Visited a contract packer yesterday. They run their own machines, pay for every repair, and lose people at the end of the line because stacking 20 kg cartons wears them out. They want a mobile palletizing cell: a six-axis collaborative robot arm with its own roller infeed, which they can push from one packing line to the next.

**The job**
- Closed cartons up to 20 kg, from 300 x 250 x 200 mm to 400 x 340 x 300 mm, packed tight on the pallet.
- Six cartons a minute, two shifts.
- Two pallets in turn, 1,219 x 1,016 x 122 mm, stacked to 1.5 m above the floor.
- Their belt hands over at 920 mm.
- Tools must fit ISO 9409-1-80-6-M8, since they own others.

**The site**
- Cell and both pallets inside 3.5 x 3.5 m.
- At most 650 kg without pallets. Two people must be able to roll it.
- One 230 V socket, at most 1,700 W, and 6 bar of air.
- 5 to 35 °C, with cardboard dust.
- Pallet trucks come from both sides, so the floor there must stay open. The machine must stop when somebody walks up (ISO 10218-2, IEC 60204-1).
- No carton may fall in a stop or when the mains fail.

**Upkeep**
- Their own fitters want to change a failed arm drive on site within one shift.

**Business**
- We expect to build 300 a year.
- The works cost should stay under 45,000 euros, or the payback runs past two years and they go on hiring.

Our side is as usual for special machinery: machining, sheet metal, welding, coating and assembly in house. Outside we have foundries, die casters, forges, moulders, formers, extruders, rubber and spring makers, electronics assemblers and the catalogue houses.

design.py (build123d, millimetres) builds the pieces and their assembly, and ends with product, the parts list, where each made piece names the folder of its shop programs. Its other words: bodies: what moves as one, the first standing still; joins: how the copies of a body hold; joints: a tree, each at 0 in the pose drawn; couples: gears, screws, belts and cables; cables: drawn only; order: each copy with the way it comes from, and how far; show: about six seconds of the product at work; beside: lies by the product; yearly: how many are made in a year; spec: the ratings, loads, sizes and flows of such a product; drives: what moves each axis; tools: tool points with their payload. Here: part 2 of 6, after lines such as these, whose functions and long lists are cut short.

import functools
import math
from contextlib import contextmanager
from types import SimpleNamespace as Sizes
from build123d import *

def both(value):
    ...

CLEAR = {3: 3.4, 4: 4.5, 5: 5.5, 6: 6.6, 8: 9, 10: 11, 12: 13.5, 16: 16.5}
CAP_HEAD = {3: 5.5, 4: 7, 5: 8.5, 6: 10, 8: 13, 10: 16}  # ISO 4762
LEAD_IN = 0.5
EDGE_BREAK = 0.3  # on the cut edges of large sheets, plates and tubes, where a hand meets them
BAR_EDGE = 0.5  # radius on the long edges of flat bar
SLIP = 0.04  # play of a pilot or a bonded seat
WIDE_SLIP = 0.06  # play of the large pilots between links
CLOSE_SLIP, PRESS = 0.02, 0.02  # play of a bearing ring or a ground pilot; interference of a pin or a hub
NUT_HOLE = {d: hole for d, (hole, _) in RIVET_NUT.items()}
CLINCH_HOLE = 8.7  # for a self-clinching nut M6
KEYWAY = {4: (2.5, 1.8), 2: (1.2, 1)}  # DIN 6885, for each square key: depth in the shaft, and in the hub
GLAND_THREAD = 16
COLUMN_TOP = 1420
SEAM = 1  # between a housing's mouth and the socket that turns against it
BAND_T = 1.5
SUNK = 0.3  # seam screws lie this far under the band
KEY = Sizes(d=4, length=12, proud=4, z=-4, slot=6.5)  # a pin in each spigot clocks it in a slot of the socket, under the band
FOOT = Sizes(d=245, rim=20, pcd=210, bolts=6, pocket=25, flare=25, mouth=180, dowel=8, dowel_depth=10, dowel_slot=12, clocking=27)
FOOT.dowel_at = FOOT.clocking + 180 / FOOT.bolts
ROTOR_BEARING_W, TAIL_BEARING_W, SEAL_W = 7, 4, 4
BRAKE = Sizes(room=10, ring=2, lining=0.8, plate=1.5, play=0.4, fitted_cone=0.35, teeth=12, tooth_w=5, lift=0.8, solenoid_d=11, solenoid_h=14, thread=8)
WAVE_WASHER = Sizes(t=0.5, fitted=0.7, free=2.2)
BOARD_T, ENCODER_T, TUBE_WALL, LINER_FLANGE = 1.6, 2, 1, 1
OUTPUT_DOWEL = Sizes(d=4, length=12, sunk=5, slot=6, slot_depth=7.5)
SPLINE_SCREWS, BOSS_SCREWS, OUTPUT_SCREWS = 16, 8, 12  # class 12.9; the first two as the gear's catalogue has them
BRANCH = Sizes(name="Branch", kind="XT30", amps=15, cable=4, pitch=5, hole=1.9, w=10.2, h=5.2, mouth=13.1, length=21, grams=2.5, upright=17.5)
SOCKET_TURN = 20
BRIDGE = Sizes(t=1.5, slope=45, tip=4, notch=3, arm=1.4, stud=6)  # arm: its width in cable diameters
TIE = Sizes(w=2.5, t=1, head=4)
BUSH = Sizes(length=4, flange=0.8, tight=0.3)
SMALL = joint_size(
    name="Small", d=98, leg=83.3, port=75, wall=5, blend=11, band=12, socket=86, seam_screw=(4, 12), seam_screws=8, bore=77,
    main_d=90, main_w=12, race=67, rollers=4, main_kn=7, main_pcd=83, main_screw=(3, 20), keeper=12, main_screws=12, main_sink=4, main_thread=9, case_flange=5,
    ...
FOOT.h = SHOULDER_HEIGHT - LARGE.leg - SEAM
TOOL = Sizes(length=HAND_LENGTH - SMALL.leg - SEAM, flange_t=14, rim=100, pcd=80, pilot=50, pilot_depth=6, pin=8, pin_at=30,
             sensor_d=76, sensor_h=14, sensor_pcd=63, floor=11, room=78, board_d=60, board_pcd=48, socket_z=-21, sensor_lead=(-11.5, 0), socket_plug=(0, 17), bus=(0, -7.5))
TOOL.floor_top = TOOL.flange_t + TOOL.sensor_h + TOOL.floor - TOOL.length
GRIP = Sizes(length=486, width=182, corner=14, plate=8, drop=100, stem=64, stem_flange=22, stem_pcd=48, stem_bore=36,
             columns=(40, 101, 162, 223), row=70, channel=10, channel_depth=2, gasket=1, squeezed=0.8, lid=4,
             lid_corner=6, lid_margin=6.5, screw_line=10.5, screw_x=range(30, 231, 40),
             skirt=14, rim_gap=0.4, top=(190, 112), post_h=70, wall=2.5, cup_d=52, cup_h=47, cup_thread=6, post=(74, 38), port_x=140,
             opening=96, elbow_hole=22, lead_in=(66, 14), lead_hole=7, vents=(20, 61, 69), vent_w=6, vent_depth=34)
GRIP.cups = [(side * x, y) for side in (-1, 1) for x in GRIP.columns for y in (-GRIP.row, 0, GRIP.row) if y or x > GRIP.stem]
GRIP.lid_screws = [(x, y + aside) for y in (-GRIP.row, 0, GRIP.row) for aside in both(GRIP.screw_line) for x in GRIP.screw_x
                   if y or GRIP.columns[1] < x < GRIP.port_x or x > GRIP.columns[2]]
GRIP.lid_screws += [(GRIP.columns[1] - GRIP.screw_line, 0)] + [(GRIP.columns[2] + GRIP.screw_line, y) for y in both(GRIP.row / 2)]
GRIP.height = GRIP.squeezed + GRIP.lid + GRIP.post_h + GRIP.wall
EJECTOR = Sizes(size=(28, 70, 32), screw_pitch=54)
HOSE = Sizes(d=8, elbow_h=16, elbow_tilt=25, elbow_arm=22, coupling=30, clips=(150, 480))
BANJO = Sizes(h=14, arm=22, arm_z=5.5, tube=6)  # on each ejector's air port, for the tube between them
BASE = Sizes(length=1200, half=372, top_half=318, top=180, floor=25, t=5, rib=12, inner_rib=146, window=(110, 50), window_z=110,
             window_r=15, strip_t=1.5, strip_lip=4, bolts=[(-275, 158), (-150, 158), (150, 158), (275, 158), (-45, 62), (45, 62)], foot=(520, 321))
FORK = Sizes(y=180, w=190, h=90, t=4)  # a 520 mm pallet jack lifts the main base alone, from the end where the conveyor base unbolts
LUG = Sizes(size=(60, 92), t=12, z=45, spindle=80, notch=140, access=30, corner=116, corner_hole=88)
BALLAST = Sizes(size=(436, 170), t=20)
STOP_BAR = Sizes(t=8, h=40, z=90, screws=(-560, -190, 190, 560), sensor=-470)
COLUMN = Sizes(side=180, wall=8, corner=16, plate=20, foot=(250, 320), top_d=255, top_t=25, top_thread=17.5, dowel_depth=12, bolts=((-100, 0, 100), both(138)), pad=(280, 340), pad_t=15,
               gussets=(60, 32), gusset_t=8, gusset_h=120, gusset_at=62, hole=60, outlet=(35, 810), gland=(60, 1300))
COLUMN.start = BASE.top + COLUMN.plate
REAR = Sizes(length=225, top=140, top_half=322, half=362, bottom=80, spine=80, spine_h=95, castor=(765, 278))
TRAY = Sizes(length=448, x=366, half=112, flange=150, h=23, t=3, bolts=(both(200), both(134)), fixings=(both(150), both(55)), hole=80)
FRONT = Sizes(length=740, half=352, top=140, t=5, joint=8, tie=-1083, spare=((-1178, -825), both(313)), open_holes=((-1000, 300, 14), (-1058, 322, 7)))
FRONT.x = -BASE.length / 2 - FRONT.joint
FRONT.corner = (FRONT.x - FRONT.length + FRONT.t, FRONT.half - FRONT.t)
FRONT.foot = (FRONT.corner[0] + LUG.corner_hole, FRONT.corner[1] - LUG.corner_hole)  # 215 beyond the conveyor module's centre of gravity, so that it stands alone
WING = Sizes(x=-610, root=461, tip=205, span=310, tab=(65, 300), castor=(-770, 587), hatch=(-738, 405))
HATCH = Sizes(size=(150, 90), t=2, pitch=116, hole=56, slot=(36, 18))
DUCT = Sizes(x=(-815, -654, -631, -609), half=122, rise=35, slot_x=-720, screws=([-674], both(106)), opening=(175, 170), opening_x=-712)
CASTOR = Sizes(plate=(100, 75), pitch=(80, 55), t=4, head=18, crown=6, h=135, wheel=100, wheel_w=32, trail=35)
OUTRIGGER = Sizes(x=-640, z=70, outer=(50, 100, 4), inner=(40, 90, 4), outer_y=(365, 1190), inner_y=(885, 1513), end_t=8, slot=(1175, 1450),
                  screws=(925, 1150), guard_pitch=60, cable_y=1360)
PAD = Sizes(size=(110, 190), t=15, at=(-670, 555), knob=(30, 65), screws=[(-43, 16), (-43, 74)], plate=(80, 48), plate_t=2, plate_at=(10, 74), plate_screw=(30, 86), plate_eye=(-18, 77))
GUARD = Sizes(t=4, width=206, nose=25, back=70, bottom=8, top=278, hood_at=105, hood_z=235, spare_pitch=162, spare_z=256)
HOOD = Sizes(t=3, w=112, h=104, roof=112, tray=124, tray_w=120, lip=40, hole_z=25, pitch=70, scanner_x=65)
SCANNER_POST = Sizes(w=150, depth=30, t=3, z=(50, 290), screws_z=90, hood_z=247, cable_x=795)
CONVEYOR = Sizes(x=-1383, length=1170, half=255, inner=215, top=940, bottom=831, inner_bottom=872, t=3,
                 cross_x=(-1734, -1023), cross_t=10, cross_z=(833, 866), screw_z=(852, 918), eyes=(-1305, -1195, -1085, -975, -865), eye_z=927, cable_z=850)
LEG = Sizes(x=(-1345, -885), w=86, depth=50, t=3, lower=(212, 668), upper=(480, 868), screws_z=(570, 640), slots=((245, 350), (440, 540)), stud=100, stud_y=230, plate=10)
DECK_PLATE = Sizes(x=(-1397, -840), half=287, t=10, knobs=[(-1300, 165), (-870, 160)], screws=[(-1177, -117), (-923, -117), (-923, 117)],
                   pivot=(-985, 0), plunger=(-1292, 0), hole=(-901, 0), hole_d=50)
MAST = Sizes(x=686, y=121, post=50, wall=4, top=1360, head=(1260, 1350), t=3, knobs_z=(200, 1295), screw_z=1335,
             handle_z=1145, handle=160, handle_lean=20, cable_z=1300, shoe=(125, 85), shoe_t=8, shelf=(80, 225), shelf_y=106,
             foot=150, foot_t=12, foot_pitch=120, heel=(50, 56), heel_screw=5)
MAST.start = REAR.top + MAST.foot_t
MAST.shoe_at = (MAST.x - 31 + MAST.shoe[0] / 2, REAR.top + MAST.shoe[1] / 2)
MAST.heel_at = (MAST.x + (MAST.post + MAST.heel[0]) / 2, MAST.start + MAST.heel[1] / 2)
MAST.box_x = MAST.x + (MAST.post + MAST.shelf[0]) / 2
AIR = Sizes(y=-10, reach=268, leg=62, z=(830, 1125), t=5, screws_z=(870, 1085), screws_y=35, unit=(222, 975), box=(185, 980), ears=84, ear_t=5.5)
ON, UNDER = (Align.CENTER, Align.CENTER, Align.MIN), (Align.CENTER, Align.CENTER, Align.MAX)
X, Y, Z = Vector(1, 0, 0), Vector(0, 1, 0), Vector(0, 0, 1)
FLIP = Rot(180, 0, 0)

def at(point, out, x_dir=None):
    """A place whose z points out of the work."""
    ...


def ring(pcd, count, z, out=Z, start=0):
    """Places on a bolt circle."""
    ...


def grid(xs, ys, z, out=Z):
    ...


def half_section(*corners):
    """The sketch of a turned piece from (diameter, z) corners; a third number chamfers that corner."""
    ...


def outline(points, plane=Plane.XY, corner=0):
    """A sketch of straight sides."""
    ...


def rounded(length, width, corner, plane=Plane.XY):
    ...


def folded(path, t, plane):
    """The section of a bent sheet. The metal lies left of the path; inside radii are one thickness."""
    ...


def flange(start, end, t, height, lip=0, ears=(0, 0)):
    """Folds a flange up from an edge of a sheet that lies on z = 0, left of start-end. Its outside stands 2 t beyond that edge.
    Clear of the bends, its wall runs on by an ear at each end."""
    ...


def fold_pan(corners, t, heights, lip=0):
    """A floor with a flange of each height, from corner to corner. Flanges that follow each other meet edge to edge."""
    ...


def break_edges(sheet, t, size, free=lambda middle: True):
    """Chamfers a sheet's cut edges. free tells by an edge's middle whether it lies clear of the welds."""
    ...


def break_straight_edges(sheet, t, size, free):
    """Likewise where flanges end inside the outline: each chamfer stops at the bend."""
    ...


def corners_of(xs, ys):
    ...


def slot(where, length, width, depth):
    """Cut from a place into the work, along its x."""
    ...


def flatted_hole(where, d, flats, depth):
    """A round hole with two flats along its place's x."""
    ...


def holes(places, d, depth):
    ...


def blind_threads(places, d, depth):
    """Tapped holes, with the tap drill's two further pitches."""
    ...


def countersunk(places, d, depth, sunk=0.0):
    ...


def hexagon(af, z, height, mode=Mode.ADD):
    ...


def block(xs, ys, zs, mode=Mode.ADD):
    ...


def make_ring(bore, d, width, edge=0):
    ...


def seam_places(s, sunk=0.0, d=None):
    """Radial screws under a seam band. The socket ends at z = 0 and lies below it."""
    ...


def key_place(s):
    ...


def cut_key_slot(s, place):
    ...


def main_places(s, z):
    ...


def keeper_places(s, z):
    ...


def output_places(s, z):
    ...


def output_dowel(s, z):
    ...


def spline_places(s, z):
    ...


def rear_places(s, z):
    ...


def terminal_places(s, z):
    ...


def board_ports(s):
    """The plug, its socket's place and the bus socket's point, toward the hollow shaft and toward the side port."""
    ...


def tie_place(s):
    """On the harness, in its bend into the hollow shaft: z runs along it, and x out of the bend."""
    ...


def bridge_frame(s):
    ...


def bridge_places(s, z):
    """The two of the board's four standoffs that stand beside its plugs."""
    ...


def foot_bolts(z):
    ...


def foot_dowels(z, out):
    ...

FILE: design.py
def make_brake_lining(s):
    return make_ring(s.brake_bore, s.spring_d, BRAKE.lining)


def make_brake_plate(s):
    """Turns with the shaft, so that only the linings slip, and the spring and its circlip never do."""
    with BuildPart() as plate:
        Cylinder(s.spring_d / 2, BRAKE.plate, align=ON)
        flatted_hole(Pos(0, 0, BRAKE.plate), s.brake_bore, s.flats + BRAKE.play / 2, BRAKE.plate)
    return plate.part


def make_output_flange(s):
    d = s.socket - WIDE_SLIP
    with BuildPart() as disc:
        revolve(half_section((s.pilot + SLIP, 0, LEAD_IN), (s.race - 1, 0), (s.race - 1, -0.3), (d, -0.3, LEAD_IN), (d, -s.band, LEAD_IN),
                             (s.out_pcd - 2 * CAP_HEAD[s.out_screw[0]], -s.band), (s.pilot + SLIP, -5)), Axis.Z)
        holes(output_places(s, -s.band), CLEAR[s.out_screw[0]], s.band)
        slot(output_dowel(s, 0), OUTPUT_DOWEL.slot, OUTPUT_DOWEL.d + CLOSE_SLIP, OUTPUT_DOWEL.slot_depth)  # points at the pilot, so the dowel only clocks the flange
        blind_threads(seam_places(s, d=d), s.seam_screw[0], s.seam_screw[1] - 3)
        holes([key_place(s)], KEY.d - PRESS, KEY.length)
    return disc.part


def output_seats(s):
    """Ground in one holding (diameter, from, to): the foot that is pressed into the main bearing, the flexspline's pilot,
    and the stem for the inner seal, the tail bearing and the encoder ring."""
    neck = s.seat + s.boss_t - 1
    return [(s.boss_hole + PRESS, LINER_FLANGE, s.seat - LEAD_IN), (s.boss_hole - CLOSE_SLIP, s.seat - LEAD_IN, neck), (s.tube - CLOSE_SLIP, neck, s.output_ring + ENCODER_T)]


def make_output_shaft(s, stock=0.0):
    (foot, start, step), (pilot, _, neck), (stem, _, end) = [(d + 2 * stock, a, b) for d, a, b in output_seats(s)]
    bore, edge = s.tube - 2 * TUBE_WALL, 0.3 + stock
    collar = [(foot, neck, 0.3)] if stock else [(foot, step), (pilot, step), (pilot, neck, 0.2)]
    with BuildPart() as shaft:
        revolve(half_section((bore, start), (foot, start, edge), *collar, (stem, neck), (stem, end, edge), (bore, end)), Axis.Z)
    return shaft.part


def make_drive_board(s):
    with BuildPart() as board:
        with BuildSketch():
            Circle(s.board_d / 2)
            Circle(s.tube / 2, mode=Mode.SUBTRACT)
        extrude(amount=BOARD_T)
        holes(rear_places(s, BOARD_T), 3.2, BOARD_T)
        holes([Pos(0, s.pin_r, BOARD_T)], BRAKE.solenoid_d + 1, BOARD_T)
        holes(terminal_places(s, BOARD_T), s.pins.contact + 0.05, BOARD_T)
        for plug, where, _ in board_ports(s):
            holes([where * p for p in grid([0], both(plug.pitch / 2), -s.board)], plug.hole, BOARD_T)
    return board.part


def make_main_outer_ring(s):
    with BuildPart() as race:
        revolve(half_section((s.race + 0.1, 0), (s.main_d, 0), (s.main_d, s.main_w), (s.bore, s.main_w, LEAD_IN), (s.bore, s.main_w - 2.5), (s.race + 0.1, s.main_w - 2.5)), Axis.Z)
        screws = main_places(s, 0) + keeper_places(s, 0)
        holes(screws, CLEAR[s.main_screw[0]], s.main_w)
        holes(screws, CAP_HEAD[s.main_screw[0]] + 0.5, s.main_sink)
    return race.part


def make_main_inner_ring(s):
    bore, recess = s.tube - 2 * TUBE_WALL, s.tube - 0.5
    with BuildPart() as race:
        revolve(half_section((bore, -SEAM - 3, 1), (s.pilot, -SEAM - 3, 0.3), (s.pilot, -SEAM), (s.race, -SEAM), (s.race, s.main_w - 2.5), (s.cup + 3, s.main_w - 2.5),
                             (s.cup + 3, s.seat), (s.boss_hole, s.seat, 0.3), (s.boss_hole, LINER_FLANGE), (recess, LINER_FLANGE), (recess, 0), (bore, 0)), Axis.Z)
        holes(output_places(s, -SEAM), s.out_screw[0], s.seat + SEAM)
        holes(ring(s.boss_pcd, BOSS_SCREWS, s.seat), s.boss_screw[0], s.seat + SEAM)
        holes([output_dowel(s, -SEAM) * FLIP], OUTPUT_DOWEL.d, OUTPUT_DOWEL.sunk)
    return race.part


def make_flexspline(s):
    length, wall = s.gear_end - s.seat, 0.8
    with BuildPart() as cup:
        revolve(half_section((s.boss_hole, 0), (s.boss, 0), (s.boss, 1), (s.cup, 1, wall), (s.cup, length), (s.cup - 2 * wall, length),
                             (s.cup - 2 * wall, 1 + wall), (s.boss, 1 + wall), (s.boss, s.boss_t), (s.boss_hole, s.boss_t)), Axis.Z)
        holes(ring(s.boss_pcd, BOSS_SCREWS, s.boss_t), CLEAR[s.boss_screw[0]], s.boss_t)
    return cup.part


def make_circular_spline(s):
    with BuildPart() as spline:
        revolve(half_section((s.cup + 0.1, 0), (s.spline, 0), (s.spline, s.spline_w, LEAD_IN), (s.cup + 0.1, s.spline_w)), Axis.Z)
        holes(spline_places(s, 0), CLEAR[s.spline_screw[0]], s.spline_w)
    return spline.part


def make_wave_generator(s):
    bore, d = s.nose, s.cup - 1.7
    with BuildPart() as cam:
        revolve(half_section((bore, 0), (0.7 * d, 0), (0.7 * d, 1), (d, 1, 0.3), (d, s.spline_w, 0.3), (bore, s.spline_w, LEAD_IN)), Axis.Z)
        block((0, bore / 2 + KEYWAY[s.key[0]][1]), both((s.key[0] + CLOSE_SLIP) / 2), (0, s.spline_w), Mode.SUBTRACT)
    return cam.part


def make_stator(s):
    inner, outer = s.air_gap + 2, s.stator - 3
    with BuildPart() as stator:
        revolve(half_section((s.air_gap, 0), (inner, 0), (inner, -s.winding, 1), (outer, -s.winding, 1), (outer, 0), (s.stator, 0, LEAD_IN), (s.stator, s.stack), (outer, s.stack),
                             (outer, s.stack + s.winding, 1), (inner, s.stack + s.winding, 1), (inner, s.stack), (s.air_gap, s.stack)), Axis.Z)
        with Locations(*terminal_places(s, s.stack)):
            for d, end in ((s.pins.sleeve, s.shield_top + 3), (s.pins.d, s.board + BOARD_T + 1)):
                Cylinder(d / 2, end - s.stack_start - s.stack, align=ON)
    return stator.part


def make_rotor(s):
    return make_ring(s.rotor, s.air_gap - 1, s.stack, LEAD_IN)


def ball_row(s, play=0.0):
    """The balls are drawn as one ring"""
    with BuildPart() as row:
        with Locations((0, 0, ROTOR_BEARING_W / 2)):
            Torus((s.shaft + 4.5) / 2, 1.4 + play)
    return row.part


def make_bearing_inner_ring(s):
    with BuildPart() as race:
        add([make_ring(s.shaft, s.shaft + 4.5, ROTOR_BEARING_W, 0.3), ball_row(s)])
    return race.part


def make_bearing_outer_ring(s):
    with BuildPart() as race:
        add(make_ring(s.shaft + 4.6, s.bearing, ROTOR_BEARING_W, 0.3))
        add(ball_row(s, 0.05), mode=Mode.SUBTRACT)
    return race.part


def make_tail_inner_ring(s):
    return make_ring(s.tube, s.tube + 3, TAIL_BEARING_W, 0.3)


def make_tail_outer_ring(s):
    return make_ring(s.tube + 3.1, s.tail, TAIL_BEARING_W, 0.3)


def make_wave_washer(s):
    """Drawn at its fitted height, without its waves"""
    return make_ring(s.bearing - 6, s.bearing - 0.6, WAVE_WASHER.fitted)


def make_lip_seal(shaft, d, width):
    lip, back = shaft - 0.1, width - 1.2
    with BuildPart() as seal:
        revolve(half_section((lip, 0), (shaft + 1.5, 0), (shaft + 3.5, back), (d - 2, back), (d - 2, 0), (d, 0), (d, width), (shaft + 2, width), (lip, 0.6)), Axis.Z)
    return seal.part


def make_brake_spring(s):
    """A disc spring, drawn as fitted: near the level part of its curve, where it presses with 630, 395 or 118 N.
    At a friction of 0.30 to 0.40 the two linings slip at 1120 to 1490, 525 to 700 or 115 to 150 N m at the joint:
    1.5 times what the loaded arm asks or more, and under the gear's limit for a moment's torque."""
    bore, t, cone = s.brake_bore, s.spring_t, BRAKE.fitted_cone
    with BuildPart() as spring:
        revolve(half_section((bore, cone), (s.spring_d - 1, 0), (s.spring_d, 0), (s.spring_d, t), (bore + 1, t + cone), (bore, t + cone)), Axis.Z)
    return spring.part


def make_encoder_ring(bore, d, hub_d, hub_h):
    """Its steel hub stops on a bearing's inner ring, which holds it square and sets its gap to the head."""
    with BuildPart() as disc:
        revolve(half_section((bore, -hub_h, 0.2), (hub_d, -hub_h), (hub_d, 0), (d, 0), (d, ENCODER_T), (bore, ENCODER_T)), Axis.Z)
    return disc.part


def make_motor_encoder_ring(s):
    return make_encoder_ring(s.shaft + SLIP, s.shaft + 8, s.shaft + 3, s.motor_ring - s.shield - ROTOR_BEARING_W)


def make_output_encoder_ring(s):
    return make_encoder_ring(s.tube + CLOSE_SLIP, s.shaft + 2, s.tube + 2.5, s.output_ring - s.shaft_end)


def make_harness_bridge(s):
    """A bar across two of the board's standoffs. Its tongue lies on the harness's bend, and has notches for the tie."""
    d, t = s.shaft_plug.cable, BRIDGE.t
    tie, *posts = within(bridge_frame(s), [tie_place(s) * Pos(d / 2, 0), *bridge_places(s, s.bridge)])
    tip, ends = (tie * Pos(0, 0, BRIDGE.tip)).position, [p.position for p in posts]
    knee, middle = tip.X - tip.Z / math.tan(math.radians(BRIDGE.slope)), (ends[0] + ends[1]) / 2
    with BuildPart() as bridge:
        with BuildSketch():
            SlotCenterPoint(middle, ends[0], s.bridge_w)
        extrude(amount=t)
        extrude(folded([(tip.X, tip.Z), (knee, 0), (middle.length / math.cos(math.radians(SOCKET_TURN)), 0)], t, Plane.XZ), BRIDGE.arm * d / 2, both=True)
        with Locations(tie):
            for side in (-1, 1):
                block((-t, 2 * t), (side * d / 2, side * d), both(BRIDGE.notch / 2), Mode.SUBTRACT)
        holes([p * FLIP for p in posts], CLEAR[3], t)
    return bridge.part


def make_cable_tie(d):
    """Drawn tight round a cable and its bridge's tongue, with its tail cut off."""
    back = d / 2 + BRIDGE.t
    with BuildPart() as tie:
        with BuildSketch():
            for grow, mode in ((TIE.t, Mode.ADD), (0, Mode.SUBTRACT)):
                Circle(d / 2 + grow, mode=mode)
                Rectangle(back + grow, d + 2 * grow, align=(Align.MIN, Align.CENTER), mode=mode)
        extrude(amount=TIE.w / 2, both=True)
        block((back, back + TIE.head), both(TIE.head / 2), both(TIE.head / 2))
    return tie.part


def make_harness_bush(s):
    """Closes on the wires as it is pressed into the main bearing's bore. Its slit is left out"""
    bore, d = s.shaft_plug.cable, s.tube - 2 * TUBE_WALL + BUSH.tight
    with BuildPart() as bush:
        revolve(half_section((bore, -BUSH.flange), (d + 3, -BUSH.flange), (d + 3, 0), (d, 0), (d, BUSH.length - 0.2, 0.3), (bore, BUSH.length - 0.2, LEAD_IN)), Axis.Z)
    return bush.part


def make_cable_sleeve(s):
    """Its flange is shut in under the output shaft's foot. The harness's plugs pass through it."""
    d, rim, end = s.tube - 2 * TUBE_WALL - 0.2, s.tube - 0.7, s.output_ring + ENCODER_T
    with BuildPart() as sleeve:
        revolve(half_section((s.liner_bore, 0), (rim, 0), (rim, LINER_FLANGE), (d, LINER_FLANGE), (d, end), (s.liner_bore, end)), Axis.Z)
    return sleeve.part


def make_brake_solenoid(s):
    bore, nose = s.pin + 0.1, s.pin_thread
    with BuildPart() as solenoid:
        revolve(half_section((0, 8), (bore, 8), (bore, -BRAKE.thread), (nose, -BRAKE.thread), (nose, 0), (BRAKE.solenoid_d, 0),
                             (BRAKE.solenoid_d, BRAKE.solenoid_h, 0.5), (0, BRAKE.solenoid_h)), Axis.Z)
    return solenoid.part


def make_brake_pin(s):
    """The solenoid's plunger, drawn lifted out of the brake ring's teeth."""
    tip = s.brake_ring + BRAKE.ring + BRAKE.lift - s.shield_top
    with BuildPart() as pin:
        revolve(half_section((0, tip), (s.pin, tip, 0.3), (s.pin, 8), (0, 8)), Axis.Z)
    return pin.part


def make_motor_contact(pins):
    """Soldered through the board; its flange lies on the board's face at z = 0."""
    rim, end = pins.contact + 1, -BOARD_T - 3
    with BuildPart() as contact:
        revolve(half_section((pins.d, end, 0.3), (pins.contact, end), (pins.contact, 0), (rim, 0), (rim, 0.5), (pins.d, 0.5)), Axis.Z)
    return contact.part


def make_connector(plug):
    """A lying socket with its lead's plug, drawn mated"""
    with BuildPart() as pair:
        block((-2, plug.mouth), both(plug.w / 2), (0, plug.h))
        extrude(Pos(plug.mouth, 0, plug.h / 2) * rounded(plug.w - 0.2, plug.h - 0.2, plug.h / 4, Plane.YZ), plug.length - plug.mouth)
    return pair.part


def make_upright_connector():
    """Drawn mated"""
    with BuildPart() as pair:
        extrude(rounded(BRANCH.w, BRANCH.h, BRANCH.h / 4), BRANCH.upright)
    return pair.part


def make_encoder_head():
    """Hangs under the board; x = 0 is the rotor shaft's surface. Its step reads the two rings."""
    with BuildPart() as head:
        block((-2, 5), both(3), (-1.5, 0))
        block((1.5, 5), both(3), (-4.5, 0))
    return head.part


# ================================================================ arm: tool end
def sensor_places(z, out):
    return ring(TOOL.sensor_pcd, 6, z, out, out.Z * TOOL.pin_at / 2)


def tool_board_places(z):
    return ring(TOOL.board_pcd, 3, z, Z, 30)


def make_tool_housing():
    s, seat, skirt = SMALL, SMALL.d - 2 * BAND_T, TOOL.flange_t - TOOL.length + 0.5
    with BuildPart() as housing:
        revolve(half_section((s.socket, 0, LEAD_IN), (seat, 0), (seat, -s.band), (s.d, -s.band), (s.d, skirt), (TOOL.sensor_d + 2, skirt),
                             (TOOL.sensor_d + 2, TOOL.floor_top - TOOL.floor - 3), (TOOL.sensor_d + SLIP, TOOL.floor_top - TOOL.floor - 2),
                             (TOOL.sensor_d + SLIP, TOOL.floor_top - TOOL.floor), (26, TOOL.floor_top - TOOL.floor), (26, TOOL.floor_top),
                             (TOOL.room, TOOL.floor_top), (TOOL.room, -s.band), (s.socket, -s.band)), Axis.Z)
        countersunk(seam_places(s), s.seam_screw[0], s.wall + 0.5, SUNK)
        cut_key_slot(s, Pos())
        holes(sensor_places(TOOL.floor_top, Z), CLEAR[5], TOOL.floor)
        holes(tool_board_places(TOOL.floor_top), 3, TOOL.floor)
        holes([at((0, s.d / 2, TOOL.socket_z), Y)], 8, (s.d - TOOL.room) / 2 + 1)  # M8x1 tool socket
    return housing.part


def make_force_sensor():
    with BuildPart() as sensor:
        revolve(half_section((20, 0), (TOOL.sensor_d, 0, LEAD_IN), (TOOL.sensor_d, TOOL.sensor_h, LEAD_IN), (20, TOOL.sensor_h)), Axis.Z)
        holes(sensor_places(TOOL.sensor_h, Z) + sensor_places(0, -Z), 5, TOOL.sensor_h)
    return sensor.part


def make_tool_flange():
    """ISO 9409-1-80-6-M8; the tool face is z = 0."""
    with BuildPart() as plate:
        revolve(half_section((0, TOOL.pilot_depth), (TOOL.pilot, TOOL.pilot_depth), (TOOL.pilot, 0, LEAD_IN), (TOOL.rim, 0, LEAD_IN),
                             (TOOL.rim, TOOL.flange_t, LEAD_IN), (0, TOOL.flange_t)), Axis.Z)
        holes(ring(TOOL.pcd, 6, 0, -Z), 8, TOOL.flange_t)
        holes(ring(TOOL.pcd, 1, 0, -Z, TOOL.pin_at), TOOL.pin + 0.02, TOOL.flange_t)
        holes(sensor_places(0, -Z), CLEAR[5], TOOL.flange_t)
        holes(sensor_places(0, -Z), 9.5, 6)
    return plate.part


def make_tool_board():
    with BuildPart() as board:
        Cylinder(TOOL.board_d / 2, BOARD_T, align=ON)
        holes(tool_board_places(BOARD_T), 3.2, BOARD_T)
        holes(grid(both(BRANCH.pitch / 2), [0], BOARD_T), BRANCH.hole, BOARD_T)
    return board.part


def make_barrel(d, length, head_d, head_h):
    """A threaded socket, sensor or stud with its head on z = 0."""
    with BuildPart() as barrel:
        revolve(half_section((0, -length), (d, -length), (d, 0), (head_d, 0), (head_d, head_h, head_h / 4), (0, head_h)), Axis.Z)
    return barrel.part


# ================================================================ gripper
def make_gripper_stem():
    pilot = TOOL.pilot - SLIP
    with BuildPart() as stem:
        revolve(half_section((GRIP.stem_bore, 4), (pilot, 4, LEAD_IN), (pilot, 0), (SMALL.d, 0, LEAD_IN), (SMALL.d, -GRIP.stem_flange, LEAD_IN),
                             (GRIP.stem, -GRIP.stem_flange), (GRIP.stem, -GRIP.drop, LEAD_IN), (GRIP.stem_bore, -GRIP.drop)), Axis.Z)
        holes(ring(TOOL.pcd, 6, 0), CLEAR[8], GRIP.stem_flange)
        holes(ring(TOOL.pcd, 1, 0, Z, TOOL.pin_at), TOOL.pin - 0.02, GRIP.stem_flange)
        blind_threads(ring(GRIP.stem_pcd, 4, -GRIP.drop, -Z, 45), 6, 13)
    return stem.part


def vacuum_channels(zones=(-1, 1)):
    """Centre lines of each zone's channels: one along each row of cups, and one across."""
    lines = [((GRIP.columns[0 if y else 1], y), (GRIP.columns[-1], y)) for y in (-GRIP.row, 0, GRIP.row)]
    lines.append(((GRIP.columns[2], -GRIP.row), (GRIP.columns[2], GRIP.row)))
    return [((side * a[0], a[1]), (side * b[0], b[1])) for side in zones for a, b in lines]


def channel_sketch(zones=(-1, 1)):
    with BuildSketch() as sketch:
        for start, end in vacuum_channels(zones):
            SlotCenterPoint((Vector(start) + Vector(end)) / 2, end, GRIP.channel)
    return sketch.sketch


def lid_fixings(z, zones=(-1, 1)):
    """Lid screws, cover posts and ejector screws: all go through lid and gasket into the plate."""
    kinds = GRIP.lid_screws, [(GRIP.post[0], y) for y in both(GRIP.post[1])], [(GRIP.port_x, y) for y in both(EJECTOR.screw_pitch / 2)]
    return [[Pos(side * x, y, z) for side in zones for x, y in points] for points in kinds]


def make_gripper_plate():
    with BuildPart() as plate:
        extrude(rounded(GRIP.length, GRIP.width, GRIP.corner), -GRIP.plate)
        break_edges(plate, GRIP.plate, EDGE_BREAK)
        extrude(channel_sketch(), -GRIP.channel_depth, mode=Mode.SUBTRACT)
        holes([Pos(x, y) for x, y in GRIP.cups], GRIP.cup_thread, GRIP.plate)
        holes(sum(lid_fixings(0), []), 4, GRIP.plate)
        holes(ring(GRIP.stem_pcd, 4, 0, Z, 45), CLEAR[6], GRIP.plate)
    return plate.part


def lid_sketch():
    """One zone's lid follows its channels, so that the screws' force goes into narrow lands."""
    g, edge = GRIP, GRIP.lid_margin
    half = g.screw_line + edge
    strips = [((g.screw_x[0] - edge if y else g.columns[1] - half, g.screw_x[-1] + edge), (y - half, y + half)) for y in (-g.row, 0, g.row)]
    strips.append(((g.port_x - half, g.columns[2] + half), both(g.row)))
    strips += [((g.post[0] - edge, g.post[0] + edge), sorted((side * (g.post[1] - edge), side * g.row))) for side in (-1, 1)]
    with BuildSketch() as sketch:
        for xs, ys in strips:
            Polygon(*corners_of(xs, ys), align=None)
        fillet(sketch.vertices(), g.lid_corner)
        with Locations(*sum(lid_fixings(0, [1]), [])):
            Circle(CLEAR[4] / 2, mode=Mode.SUBTRACT)
    return sketch.sketch


def make_gripper_lid():
    with BuildPart() as lid:
        extrude(lid_sketch(), GRIP.lid)
        holes([Pos(GRIP.port_x, 0, GRIP.lid)], 9, GRIP.lid)
    return lid.part


def make_gripper_gasket():
    """50 Shore A. It is open over the channels, so the vacuum can't draw it onto the cups' bores."""
    with BuildPart() as gasket:
        extrude(lid_sketch(), GRIP.gasket)
        extrude(channel_sketch([1]), GRIP.gasket, mode=Mode.SUBTRACT)
    return gasket.part


def cover_body(inset=0.0):
    """The hood's outside, or with inset the room under it: a short skirt, four slopes with broken edges, and a boss at one end."""
    g, boss = GRIP, Pos(36 - GRIP.length / 2, 0)

    def level(length, width, z, sideways, downward, corner=g.corner):
        """A section; the inset moves it in by these shares along x and y, and down."""
        return rounded(length - 2 * inset * sideways[0], width - 2 * inset * sideways[1], corner - inset, Plane.XY.offset(z - inset * downward))

    with BuildPart() as hood:
        loft([level(g.length, g.width, 0, (1, 1), 0), level(g.length - 2, g.width - 2, g.skirt - 2, (1, 1), 0.35),
              level(g.length - 7, g.width - 4, g.skirt + 1, (0.65, 0.8), 0.75), level(g.top[0] + 6, g.top[1] + 2, g.height - 1.6, (0.6, 0.7), 0.8),
              level(g.top[0] - 4, g.top[1] - 4, g.height, (0.2, 0.3), 1)], ruled=True)
        loft([boss * level(40, 62, g.skirt, (1, 1), 0, 10), boss * level(34, 56, 44, (1, 1), 1, 7)])
        fillet(hood.faces().filter_by(Plane.XY).sort_by(Axis.Z)[1].edges(), 4 - inset)
        fillet(next(f for f in hood.faces() if f.inner_wires()).inner_wires()[0].edges(), 2.8 + 0.6 * inset)
    return hood.part


def cover_vents():
    x, inner, outer = GRIP.vents
    return [((way * x, side * inner), (way * x, side * outer)) for way in (-1, 1) for side in (-1, 1)]


def make_gripper_cover():
    with BuildPart() as cover:
        add(cover_body())
        add(cover_body(GRIP.wall), mode=Mode.SUBTRACT)
        split(bisect_by=Plane.XY.offset(GRIP.rim_gap))
        holes([Pos(0, 0, GRIP.height)], GRIP.opening, 2 * GRIP.wall)
        holes(lid_fixings(GRIP.height)[1], CLEAR[4], 2 * GRIP.wall)
        holes([Pos(-GRIP.port_x, 0, GRIP.height)], GRIP.elbow_hole, GRIP.height / 2)
        holes([Pos(*GRIP.lead_in, GRIP.height)], GRIP.lead_hole, 2 * GRIP.wall)
        with BuildSketch(Plane.XY.offset(GRIP.height)):
            for start, end in cover_vents():
                SlotCenterPoint((Vector(start) + Vector(end)) / 2, end, GRIP.vent_w)
        extrude(amount=-GRIP.vent_depth, mode=Mode.SUBTRACT)
    return cover.part


def make_suction_cup():
    """A flow valve in its fitting shuts down to 0.5 mm where no carton covers it. The valve's ball is left out"""
    d, h = GRIP.cup_d, GRIP.cup_h
    with BuildPart() as cup:
        revolve(half_section((3, 6), (GRIP.cup_thread, 6), (GRIP.cup_thread, 0), (22, 0), (22, -7), (d - 10, -14), (26, -20), (d - 8, -27), (26, -34), (d, 1.5 - h), (d, -h),
                             (d - 4, -h), (21, -34), (d - 15, -27), (21, -20), (d - 17, -14), (3, -7)), Axis.Z)
    return cup.part


def make_ejector():
    with BuildPart() as ejector:
        extrude(rounded(*EJECTOR.size[:2], 3), EJECTOR.size[2])
        holes(grid([0], both(EJECTOR.screw_pitch / 2), EJECTOR.size[2]), CLEAR[4], EJECTOR.size[2])
        holes([FLIP], 9, 20)
        holes([Pos(0, 0, EJECTOR.size[2])], 10, 9)
    return ejector.part


def elbow_outlet():
    return Pos(0, 0, HOSE.elbow_h) * Rot(0, 90 - HOSE.elbow_tilt, 0) * Pos(0, 0, HOSE.elbow_arm)


def make_hose_elbow():
    with BuildPart() as elbow:
        revolve(half_section((0, -7), (10, -7), (10, 0), (16, 0), (16, HOSE.elbow_h + 8, 3), (0, HOSE.elbow_h + 8)), Axis.Z)
        with Locations(elbow_outlet()):
            Cylinder(6.5, HOSE.elbow_arm, align=UNDER)
        holes([elbow_outlet()], HOSE.d + 0.2, HOSE.elbow_arm)
        holes([at((0, 0, -7), -Z)], 6.5, HOSE.elbow_h + 7)
    return elbow.part


def make_banjo(tee):
    """A tee takes the hose's elbow in its top."""
    mouth = at((BANJO.arm, 0, BANJO.arm_z), X)
    with BuildPart() as banjo:
        revolve(half_section((0, -7), (10, -7), (10, 0), (16, 0), (16, BANJO.h, 1), (0, BANJO.h)), Axis.Z)
        with Locations(mouth):
            Cylinder(5, BANJO.arm, align=UNDER)
        holes([mouth], BANJO.tube + 0.2, 12)
        holes([mouth], BANJO.tube - 2, BANJO.arm)
        holes([at((0, 0, -7), -Z)], 6.5, 15)
        if tee:
            holes([Pos(0, 0, BANJO.h)], 10, 8)
    return banjo.part


def make_hose_coupling():
    with BuildPart() as coupling:
        revolve(half_section((HOSE.d, 0), (14, 0, 1), (14, 8), (19, 8, 1), (19, HOSE.coupling, 1), (HOSE.d, HOSE.coupling)), Axis.Z)
    return coupling.part


# ================================================================ main base and column
def column_bolts(z):
    return grid(*COLUMN.bolts, z)


def castor_screws(z, out=Z):
    return grid(both(CASTOR.pitch[0] / 2), both(CASTOR.pitch[1] / 2), z, out)


def make_plate(size, t, corner=3, drilled=(), broken=0):
    """A flat rectangle with holes (x, y, diameter)."""
    with BuildPart() as plate:
        extrude(rounded(*size, corner), t)
        for x, y, d in drilled:
            holes([Pos(x, y, t)], d, t)
        break_edges(plate, t, broken)
    return plate.part


def box_section(w, h, wall, plane=Plane.XY):
    with BuildSketch(plane) as sketch:
        RectangleRounded(w, h, 2 * wall)
        RectangleRounded(w - 2 * wall, h - 2 * wall, wall, mode=Mode.SUBTRACT)
    return sketch.sketch


def make_base_deck(broken=EDGE_BREAK):
    knee = BASE.top - BASE.half + BASE.top_half
    side = [(BASE.half, BASE.floor), (BASE.half, knee), (BASE.top_half, BASE.top)]
    with BuildPart() as deck:
        extrude(folded(side + [(-y, z) for y, z in side[::-1]], BASE.t, Plane.YZ), BASE.length / 2, both=True)
        holes(column_bolts(BASE.top), CLEAR[12], BASE.t)
        holes([Pos(0, 0, BASE.top)], COLUMN.hole, BASE.t)
        for way in (-1, 1):
            holes([Pos(way * TRAY.x, 0, BASE.top)], TRAY.hole, BASE.t)
            holes([Pos(way * TRAY.x, 0) * p for p in grid(*TRAY.bolts, BASE.top)], NUT_HOLE[8], BASE.t)
            holes(grid(STOP_BAR.screws, [way * BASE.half], STOP_BAR.z, way * Y), NUT_HOLE[6], BASE.t)
            holes(grid([STOP_BAR.sensor], [way * BASE.half], STOP_BAR.z, way * Y), 12, BASE.t)
            notch = Pos(way * BASE.foot[0], 0, BASE.floor) * rounded(LUG.notch, 2 * (LUG.z - BASE.floor), 8, Plane.XZ)
            extrude(notch, BASE.half, both=True, mode=Mode.SUBTRACT)  # a spanner reaches each foot and its lock nut
        break_edges(deck, BASE.t, broken)
    return deck.part


def cable_window(t):
    extrude(Pos(0, BASE.window_z) * rounded(*BASE.window, BASE.window_r), t, mode=Mode.SUBTRACT)

def make_edge_strip():
    """Keeps the cables off the cut edge of a rib's window"""
    (w, h), t, lip = BASE.window, BASE.strip_t, BASE.strip_lip
    with BuildPart() as strip:
        extrude(rounded(w, h, BASE.window_r), -BASE.rib)
        extrude(rounded(w + 2 * lip, h + 2 * lip, BASE.window_r + lip), t)
        extrude(rounded(w - 2 * t, h - 2 * t, BASE.window_r - t), BASE.rib, both=True, mode=Mode.SUBTRACT)
    return strip.part


def make_base_rib(broken=EDGE_BREAK):
    """Closes each end of the deck; two more stand beside the column"""
    half, top = BASE.half - BASE.t, BASE.top - BASE.t
    slope = BASE.half - BASE.top_half - 2.8
    notch = [(FORK.y - FORK.w / 2, BASE.floor), (FORK.y - FORK.w / 2, BASE.floor + FORK.h), (FORK.y + FORK.w / 2, BASE.floor + FORK.h), (FORK.y + FORK.w / 2, BASE.floor)]
    side = notch + [(half, BASE.floor), (half, top - slope), (half - slope, top)]
    with BuildPart() as rib:
        extrude(outline(side + [(-x, y) for x, y in side[::-1]], corner=6), BASE.rib)
        cable_window(BASE.rib)
        holes([Pos(x, y, BASE.rib) for x, y in BASE.bolts], 12, BASE.rib)
        break_edges(rib, BASE.rib, broken)
    return rib.part


def make_channel(w, depth, t, length, drilled=(), broken=0):
    """A folded channel along z: its web lies on y = 0 and its legs point to +y. Holes are (place, diameter)."""
    with BuildPart() as channel:
        extrude(folded([(-w / 2, depth), (-w / 2, 0), (w / 2, 0), (w / 2, depth)], t, Plane.XY), length)
        for where, d in drilled:
            holes([where], d, t)
        break_edges(channel, t, broken)
    return channel.part


def make_fork_channel(broken=EDGE_BREAK):
    return make_channel(FORK.w, FORK.h, FORK.t, BASE.length, broken=broken)


def make_column_pad():
    """Takes the column's bolts under the deck"""
    return make_plate(COLUMN.pad, COLUMN.pad_t, 8, [(0, 0, COLUMN.hole)] + [(x, y, 12) for x in COLUMN.bolts[0] for y in COLUMN.bolts[1]])


def make_ballast_plate(broken=EDGE_BREAK):
    return make_plate(BALLAST.size, BALLAST.t, 10, broken=broken)


def make_foot_lug():
    return make_plate(LUG.size, LUG.t, 5, [(0, 0, 12)])


def make_corner_lug():
    """Welded to both flanges in an outer corner of the conveyor base"""
    aside = LUG.corner_hole - LUG.corner / 2
    return make_plate((LUG.corner, LUG.corner), LUG.t, 5, [(aside, aside, 12)])


def make_levelling_foot():
    with BuildPart() as foot:
        revolve(half_section((0, 0), (50, 0), (50, 5), (20, 14), (12, 14), (12, LUG.spindle, 1), (0, LUG.spindle)), Axis.Z)
        hexagon(14, 14, 8)
        hexagon(6, LUG.spindle, -6, Mode.SUBTRACT)
    return foot.part


def make_pallet_stop():
    with BuildPart() as bar:
        Box(BASE.length, STOP_BAR.h, STOP_BAR.t, align=ON)
        fillet(bar.edges().filter_by(Axis.X), BAR_EDGE)
        countersunk(grid(STOP_BAR.screws, [0], STOP_BAR.t), 6, STOP_BAR.t)
        holes([Pos(STOP_BAR.sensor, 0, STOP_BAR.t)], 18, STOP_BAR.t)
    return bar.part


def mast_bolts(side, z):
    return grid([MAST.x + x for x in both(MAST.foot_pitch / 2)], [side * MAST.y], z)


def make_rear_deck(broken=EDGE_BREAK):
    start = Pos(-BASE.length / 2, 0)
    edge = [(REAR.half, REAR.bottom), (REAR.half, REAR.top - REAR.half + REAR.top_half), (REAR.top_half, REAR.top)]
    with BuildPart() as deck:
        extrude(folded(edge + [(-y, z) for y, z in edge[::-1]], BASE.t, Plane.YZ), REAR.length)
        for side in (-1, 1):
            holes([start * Pos(REAR.castor[0], side * REAR.castor[1]) * p for p in castor_screws(REAR.top)], CLEAR[8], BASE.t)
            holes([start * p for p in mast_bolts(side, REAR.top)], CLEAR[10], BASE.t)
        holes([start * Pos(MAST.x, y, REAR.top) for y in both(MAST.y)], 30, BASE.t)
        holes([start * Pos(SCANNER_POST.cable_x, 0, REAR.top)], 14, BASE.t)
        break_edges(deck, BASE.t, broken, lambda middle: middle.X > BASE.t)
    return deck.part


SPINE_FRAME = Pos(BASE.length / 2, 0, REAR.top - BASE.t - REAR.spine_h)


def make_rear_spine(broken=EDGE_BREAK):
    """A trough that stiffens the rear deck and carries the scanner post"""
    x, y = REAR.length - 2 * BASE.t, REAR.spine - 2 * BASE.t
    corners = [(0, -y), (x, -y), (x, y), (0, y)]
    with BuildPart() as trough:
        extrude(outline(corners), BASE.t)
        for start, end in zip(corners, corners[1:]):
            flange(start, end, BASE.t, REAR.spine_h)
        holes(within(SPINE_FRAME, grid([BASE.length / 2 + REAR.length], both(HOOD.pitch / 2), SCANNER_POST.screws_z, X)), NUT_HOLE[8], BASE.t)
        holes(within(SPINE_FRAME, [at((MAST.x, side * REAR.spine, BASE.window_z - 10), side * Y) for side in (-1, 1)]), 30, BASE.t)
        break_straight_edges(trough, BASE.t, broken, lambda middle: middle.X > BASE.t)
    return trough.part


def make_castor_plate():
    """The brake pedal stays with the plate and works down through the king pin, so the fork swivels freely under it."""
    under = -CASTOR.head - CASTOR.crown - 0.1
    with BuildPart() as plate:
        extrude(rounded(*CASTOR.plate, 8), -CASTOR.t)
        revolve(half_section((0, 0), (52, 0), (52, -CASTOR.head), (14, -CASTOR.head), (14, under), (24, under), (24, under - 3), (0, under - 3)), Axis.Z)
        holes(castor_screws(0), CLEAR[8], CASTOR.t)
        block((0, 96), both(15), (-17, -13))
        extrude(outline([(92, -17), (118, -9), (117, -6), (91, -14)], Plane.XZ), 36, both=True)
        holes(grid([104], both(8), 0), 7, CASTOR.head)
    return plate.part


def make_castor_fork():
    axle = (CASTOR.trail, 0, CASTOR.wheel / 2 - CASTOR.h)
    cheek = [(-30, -CASTOR.head), (45, -CASTOR.head), (CASTOR.trail + 14, axle[2] - 12), (CASTOR.trail - 14, axle[2] - 12)]
    with BuildPart() as fork:
        extrude(outline(cheek, Plane.XZ, 5), CASTOR.wheel_w / 2 + 4, both=True)
        block(both(100), both(CASTOR.wheel_w / 2 + 0.3), (-CASTOR.h, -CASTOR.head - CASTOR.crown), Mode.SUBTRACT)
        holes([Pos(0, 0, -CASTOR.head)], 14.1, CASTOR.crown)
        with Locations(at(axle, Y)):
            Cylinder(6, CASTOR.wheel_w + 16)
    return fork.part


def make_castor_wheel():
    half = CASTOR.wheel_w / 2
    with BuildPart() as wheel:
        side = [(12.1, half), (30, half), (36, half - 4), (72, half - 4), (78, half), (CASTOR.wheel, half, 5)]
        revolve(half_section(*side, *[(c[0], -c[1], *c[2:]) for c in side[::-1]]), Axis.Z)
    return wheel.part


def column_gland():
    """Where the arm's cable leaves the column for the plug at the foot. The gland carries its weight"""
    return at((COLUMN.gland[0], COLUMN.side / 2, COLUMN.gland[1]), Y)


def make_column():
    with BuildPart() as column:
        extrude(box_section(COLUMN.side, COLUMN.side, COLUMN.wall), COLUMN_TOP - COLUMN.top_t - COLUMN.start)
        holes([at((COLUMN.side / 2, AIR.screws_y, z - COLUMN.start), X) for z in AIR.screws_z], 6, COLUMN.wall)
        holes([at((COLUMN.side / 2, COLUMN.outlet[0], COLUMN.outlet[1] - COLUMN.start), X)], 20, COLUMN.wall)  # for the valve box's cable
        holes([Pos(0, 0, -COLUMN.start) * column_gland()], GLAND_THREAD, COLUMN.wall)
    return column.part


def make_column_foot(broken=EDGE_BREAK):
    return make_plate(COLUMN.foot, COLUMN.plate, 18, [(0, 0, COLUMN.hole)] + [(x, y, CLEAR[12]) for x in COLUMN.bolts[0] for y in COLUMN.bolts[1]], broken)


def column_top_blank(stock=0.0):
    with BuildPart() as blank:
        revolve(half_section((COLUMN.hole, -COLUMN.top_t), (COLUMN.top_d, -COLUMN.top_t, 2), (COLUMN.top_d, stock, 3 + stock), (COLUMN.hole, stock, 3 + stock)), Axis.Z)
    return blank.part


def make_column_top():
    """Faced, tapped and reamed after welding. The holes are blind, so the seam under them stays whole."""
    with BuildPart() as top:
        add(column_top_blank())
        blind_threads(foot_bolts(0), 10, COLUMN.top_thread)
        holes(foot_dowels(0, Z), FOOT.dowel - PRESS, COLUMN.dowel_depth + 1)
    return top.part


def make_gusset(reach):
    with BuildPart() as gusset:
        extrude(outline([(0, 0), (reach, 0), (reach, 8), (8, COLUMN.gusset_h), (0, COLUMN.gusset_h)]), COLUMN.gusset_t / 2, both=True)
    return gusset.part


def make_tray(broken=EDGE_BREAK):
    side = [(TRAY.flange, TRAY.t), (TRAY.half, TRAY.t), (TRAY.half, TRAY.h)]
    with BuildPart() as tray:
        extrude(folded(side + [(-y, z) for y, z in side[::-1]], TRAY.t, Plane.YZ), TRAY.length / 2, both=True)
        holes(grid(*TRAY.bolts, TRAY.t), CLEAR[8], TRAY.t)
        holes(grid(*TRAY.fixings, TRAY.h), NUT_HOLE[6], TRAY.t)
        holes([Pos(0, 0, TRAY.h)], TRAY.hole, TRAY.t)
        break_edges(tray, TRAY.t, broken)
    return tray.part


# ================================================================ conveyor base, wings and outriggers
FRONT_FRAME = Pos(FRONT.x, 0, FRONT.top) * FLIP


def wing_frame(side):
    return Pos(WING.x, side * FRONT.half, FRONT.top) * FLIP


def wing_castor(side):
    return Pos(WING.castor[0], side * WING.castor[1], FRONT.top - FRONT.t) * Rot(0, 0, 90 * side)


def hatch_screws(x, y, z):
    return grid([x - HATCH.pitch / 2, x + HATCH.pitch / 2], [y], z)


def within(frame, places):
    """Places of the cell, as the piece in that frame sees them."""
    return [frame.inverse() * p for p in places]


def on_pad(side, point, z):
    return Pos(PAD.at[0] + point[0], side * (PAD.at[1] + point[1]), z)


def make_conveyor_base(broken=EDGE_BREAK):
    on_top = lambda points: within(FRONT_FRAME, [Pos(*p, FRONT.top) for p in points])
    with BuildPart() as pan:
        fold_pan(corners_of((2 * FRONT.t - FRONT.length, 0), both(FRONT.half - 2 * FRONT.t)), FRONT.t, [FRONT.top - BASE.floor] * 3)
        holes(on_top(DECK_PLATE.knobs), NUT_HOLE[10], FRONT.t)
        holes(on_top(DECK_PLATE.screws), NUT_HOLE[8], FRONT.t)
        holes(on_top([DECK_PLATE.pivot]), NUT_HOLE[12], FRONT.t)
        holes(on_top([DECK_PLATE.plunger]), 8.5, FRONT.t)
        holes(on_top([DECK_PLATE.hole]), HATCH.hole, FRONT.t)
        holes(on_top([(FRONT.foot[0], y) for y in both(FRONT.foot[1])]), LUG.access, FRONT.t)
        for x, aside, d in FRONT.open_holes:
            holes(on_top([(x, y) for y in both(aside)]), d, FRONT.t)
        extrude(Pos(DUCT.opening_x - FRONT.x, 0) * rounded(*DUCT.opening, 15), FRONT.t, mode=Mode.SUBTRACT)  # for a hand at the lower joining bolts
        holes(within(FRONT_FRAME, grid(*DUCT.screws, FRONT.top) + grid(*FRONT.spare, FRONT.top)), NUT_HOLE[6], FRONT.t)
        holes(within(FRONT_FRAME, [at((OUTRIGGER.x, side * FRONT.half, OUTRIGGER.z), side * Y) for side in (-1, 1)]), 20, FRONT.t)
        at_opening = lambda middle: middle.X < -FRONT.t and abs(middle.Y) < DUCT.opening[1]
        break_edges(pan, FRONT.t, broken, lambda middle: middle.Z > FRONT.top - BASE.floor - FRONT.t or at_opening(middle))
    return pan.part


def make_wing_tie(broken=EDGE_BREAK):
    """Carries the castors' moment across the pan, from one wing's slanted flange to the other's"""
    return make_plate((2 * (FRONT.half - FRONT.t), FRONT.top - FRONT.t - BASE.floor), FRONT.t, FRONT.t + 1, broken=broken)


def duct_line():
    return [(x - FRONT.x, z) for x, z in zip(DUCT.x, (0, 0, DUCT.rise, DUCT.rise))]


def make_duct_cover():
    with BuildPart() as cover:
        extrude(folded(duct_line(), HATCH.t, Plane.XZ), DUCT.half, both=True)
        slot(Pos(DUCT.slot_x - FRONT.x, 0, HATCH.t), *HATCH.slot, HATCH.t)
        holes(within(Pos(FRONT.x, 0), grid(*DUCT.screws, HATCH.t)), CLEAR[6], HATCH.t)
    return cover.part


def make_duct_cheek():
    _, *hump = duct_line()
    with BuildPart() as cheek:
        extrude(outline([*hump, (hump[-1][0], 0)], corner=HATCH.t + 0.5), HATCH.t / 2, both=True)
    return cheek.part


def make_joining_plate(broken=EDGE_BREAK):
    side = [(FRONT.half, BASE.floor), (FRONT.half, FRONT.top), (FRONT.half - BASE.top + FRONT.top, BASE.top)]
    with BuildPart() as plate:
        extrude(outline(side + [(-x, y) for x, y in side[::-1]], corner=4), FRONT.joint)
        cable_window(FRONT.joint)
        holes([Pos(x, y, FRONT.joint) for x, y in BASE.bolts], CLEAR[12], FRONT.joint)
        break_edges(plate, FRONT.joint, broken)
    return plate.part


def make_near_wing(broken=EDGE_BREAK):
    """Both flanges are welded over their whole depth: the straight one to the joining plate, the slanted one to the pan where the tie stands."""
    frame, depth, edge = wing_frame(-1), FRONT.top - BASE.floor, 2 * FRONT.t
    tip, root = Vector(-WING.tip, WING.span), Vector(-WING.root, FRONT.t)
    slant = (tip - root).normalized()
    relief = [(-WING.tab[1] - edge, 0), (-WING.tab[1] - edge, edge), (edge - WING.tab[0], edge), (edge - WING.tab[0], 0)]
    with BuildPart() as wing:
        extrude(outline([(0, 0), (0, WING.span - 20), (-20, WING.span), tuple(tip)[:2], tuple(root)[:2], (edge - WING.root, 0), *relief]), FRONT.t)
        flange(tip, root, FRONT.t, depth, ears=(0, FRONT.t * (1 + slant.X) / slant.Y))
        flange((0, 0), (0, WING.span - 100), FRONT.t, depth)
        flange((-WING.tab[1], edge), (-WING.tab[0], edge), FRONT.t, depth)  # lies against the conveyor base
        with Locations(at(tip + Z * depth, Z, root - tip)):  # room for the castor to swing
            Box(170, 6 * FRONT.t, 130, mode=Mode.SUBTRACT)
        holes(within(frame, [wing_castor(-1) * p for p in castor_screws(FRONT.t)]), CLEAR[8], FRONT.t)
        for d, points in ((10, [PAD.knob]), (8, PAD.screws), (6, [PAD.plate_screw])):
            holes(within(frame, [on_pad(-1, p, FRONT.top) for p in points]), CLEAR[d], FRONT.t)
        holes(within(frame, [Pos(WING.hatch[0], -WING.hatch[1], FRONT.top)]), HATCH.hole, FRONT.t)
        holes(within(frame, hatch_screws(WING.hatch[0], -WING.hatch[1], FRONT.top)), NUT_HOLE[6], FRONT.t)
        break_straight_edges(wing, FRONT.t, broken, lambda middle: middle.Y > 2 * edge or middle.Z > depth - FRONT.t)
    return wing.part


def mirrored(piece):
    with BuildPart() as other_hand:
        mirror(piece, Plane.XZ)
    return other_hand.part


def make_far_wing(broken=EDGE_BREAK):
    return mirrored(make_near_wing(broken))


def make_access_cover():
    with BuildPart() as cover:
        with BuildSketch():
            RectangleRounded(*HATCH.size, 4)
            SlotOverall(*HATCH.slot, mode=Mode.SUBTRACT)
        extrude(amount=HATCH.t)
        holes(hatch_screws(0, 0, HATCH.t), CLEAR[6], HATCH.t)
    return cover.part


def make_conveyor_plate(broken=EDGE_BREAK):
    p, middle = DECK_PLATE, sum(DECK_PLATE.x) / 2
    drilled = [(x, y, 16) for x in LEG.x for y in both(LEG.stud_y)] + [(*k, CLEAR[10]) for k in p.knobs] + [(*k, CLEAR[8]) for k in p.screws]
    drilled += [(*p.pivot, CLEAR[12]), (*p.plunger, 16), (*p.hole, p.hole_d)]
    drilled += [(FRONT.foot[0], y, LUG.access) for y in both(FRONT.foot[1])]  # a key and a socket reach each foot from above
    return make_plate((p.x[1] - p.x[0], 2 * p.half), p.t, 12, [(x - middle, y, d) for x, y, d in drilled], broken)


def make_star_knob(length):
    with BuildPart() as knob:
        revolve(half_section((0, -length), (10, -length, 1), (10, 0), (24, 0), (26, 14), (50, 17), (50, 32, 4), (0, 32)), Axis.Z)
        holes(ring(58, 6, 32), 18, 20)
    return knob.part


def make_index_plunger():
    with BuildPart() as plunger:
        revolve(half_section((0, -16), (8, -16, 1), (8, -9), (16, -9), (16, 0), (14, 0), (14, 26), (40, 30), (40, 40, 4), (0, 40)), Axis.Z)
        hexagon(24, 0, 10)
    return plunger.part


def make_outrigger_sleeve():
    (w, h, wall), (start, end) = OUTRIGGER.outer, OUTRIGGER.outer_y
    with BuildPart() as tube:
        extrude(box_section(w, h, wall), end - start)
        chamfer(tube.edges().filter_by(Plane.XY), EDGE_BREAK)
        holes([at((-w / 2, 0, y - start), -X) for y in OUTRIGGER.screws], CLEAR[8], wall)
    return tube.part


def make_outrigger_arm():
    (w, h, wall), (start, end) = OUTRIGGER.inner, OUTRIGGER.inner_y
    with BuildPart() as tube:
        extrude(box_section(w, h, wall), end - start)
        holes([at((-w / 2, 0, y - start), -X) for y in OUTRIGGER.screws], NUT_HOLE[8], wall)
        slot(at((w / 2, 0, sum(OUTRIGGER.slot) / 2 - start), X, Z), OUTRIGGER.slot[1] - OUTRIGGER.slot[0], CLEAR[8], w)
        holes([at((0, side * h / 2, OUTRIGGER.cable_y - start), side * Y) for side in (-1, 1)], 14, wall)
    return tube.part


def make_outrigger_end():
    """Closes the arm, and takes the guard's screws"""
    w, h, wall = OUTRIGGER.inner
    return make_plate((w - 2 * GUARD.t, h), OUTRIGGER.end_t, wall, [(0, y, 8) for y in both(OUTRIGGER.guard_pitch / 2)])


def make_outrigger_pad():
    return make_plate(PAD.size, PAD.t, 8, [(*PAD.knob, 10), (*PAD.plate_screw, 6)] + [(*p, 8) for p in PAD.screws])


def make_knob_plate():
    """Keeps the outrigger's knob off the paint."""
    drilled = [(*PAD.knob, CLEAR[10]), (*PAD.plate_screw, CLEAR[6]), (*PAD.plate_eye, CLEAR[8])]
    return make_plate(PAD.plate, PAD.plate_t, 22, [(x - PAD.plate_at[0], y - PAD.plate_at[1], d) for x, y, d in drilled])


def guard_face(along, z, side=-1):
    """A place on the outside of a guard's slanted plate, with x out of the plate and z up."""
    return Pos(-GUARD.nose, 0, z) * Rot(0, 0, 135 * side) * Pos(0, side * along, 0)


def hood_screws(x):
    return grid([x], both(HOOD.pitch / 2), HOOD.hole_z, -X)


def guard_screws(side=-1):
    return [at((0, 0, OUTRIGGER.z + z), side * Y) for z in both(OUTRIGGER.guard_pitch / 2)]


def guard_spares(side=-1):
    return [guard_face(GUARD.hood_at + along, GUARD.spare_z, side) * at((0, 0, 0), X) for along in both(GUARD.spare_pitch / 2)]


def make_near_guard(broken=EDGE_BREAK):
    run, back = GUARD.width / math.sqrt(2), OUTRIGGER.inner[0] / 2 + GUARD.t
    with BuildPart() as guard:
        extrude(folded([(-GUARD.nose - run, run), (-GUARD.nose, 0), (back, 0), (back, GUARD.back)], GUARD.t, Plane.XY.offset(GUARD.bottom)), GUARD.top - GUARD.bottom)
        wedge = outline([(-24, GUARD.bottom), (-GUARD.width, GUARD.top - 32), (-GUARD.width, GUARD.bottom)], Plane.YZ)
        extrude(guard_face(0, 0) * wedge, 2 * GUARD.t, both=True, mode=Mode.SUBTRACT)
        hood = guard_face(GUARD.hood_at, GUARD.hood_z)
        holes([hood * p for p in hood_screws(-GUARD.t)], CLEAR[6], GUARD.t)
        holes([hood * at((0, 0, HOOD.hole_z), X)], 14, GUARD.t)
        holes([guard_face(50, 95) * at((0, 0, 0), X)], 18, GUARD.t)
        holes(guard_screws(), CLEAR[8], GUARD.t)
        holes(guard_spares(), NUT_HOLE[8], GUARD.t)
        break_edges(guard, GUARD.t, broken)
    return guard.part


def make_far_guard(broken=EDGE_BREAK):
    return mirrored(make_near_guard(broken))


def make_scanner_hood():
    with BuildPart() as hood:
        extrude(folded([(HOOD.roof, HOOD.h), (0, HOOD.h), (0, 0)], HOOD.t, Plane.XZ), HOOD.w / 2, both=True)
        holes(hood_screws(0), CLEAR[6], HOOD.t)
        holes([at((HOOD.t, 0, HOOD.hole_z), X)], 14, HOOD.t)
    return hood.part


def make_scanner_tray():
    t, front = HOOD.t, at((HOOD.tray, 0, HOOD.hole_z), X, Y)
    with BuildPart() as tray:
        fold_pan(corners_of((3 * t, HOOD.tray - 2 * t), both(HOOD.tray_w / 2 - 2 * t)), t, [HOOD.lip, 2 * HOOD.hole_z, HOOD.lip, HOOD.lip])
        holes(hood_screws(t), CLINCH_HOLE, t)
        holes([at((t, 0, HOOD.hole_z), -X)], 14, t)
        holes(grid([HOOD.scanner_x], both(HOOD.pitch / 2), t), CLEAR[4], t)
        holes([front * Pos(-30, 0)], 14, t)  # windows for the scanner's button, lamps and display
        for x, size in ((0, (30, 12)), (31, (22, 20))):
            extrude(front * Pos(x, 0) * rounded(*size, 2), -t, mode=Mode.SUBTRACT)
    return tray.part


def make_scanner():
    with BuildPart() as scanner:
        extrude(rounded(102, 106, 10), 38)
        revolve(half_section((0, 38), (68, 38), (88, 72), (88, 80, 2), (0, 80)), Axis.Z)
        holes(grid([0], both(HOOD.pitch / 2), 0, -Z), 4, 9)
    return scanner.part


def make_scanner_post(broken=EDGE_BREAK):
    p, hole_z = SCANNER_POST, SCANNER_POST.hood_z + HOOD.hole_z
    drilled = [(x, z, d) for x in both(HOOD.pitch / 2) for z, d in ((p.screws_z, CLEAR[8]), (hole_z, CLEAR[6]))] + [(0, hole_z, 14)]
    return make_channel(p.w, p.depth, p.t, p.z[1] - p.z[0], [(at((x, 0, z - p.z[0]), -Y), d) for x, z, d in drilled], broken)


# ================================================================ conveyor
def frame_middle(side):
    return side * (CONVEYOR.half + CONVEYOR.inner) / 2
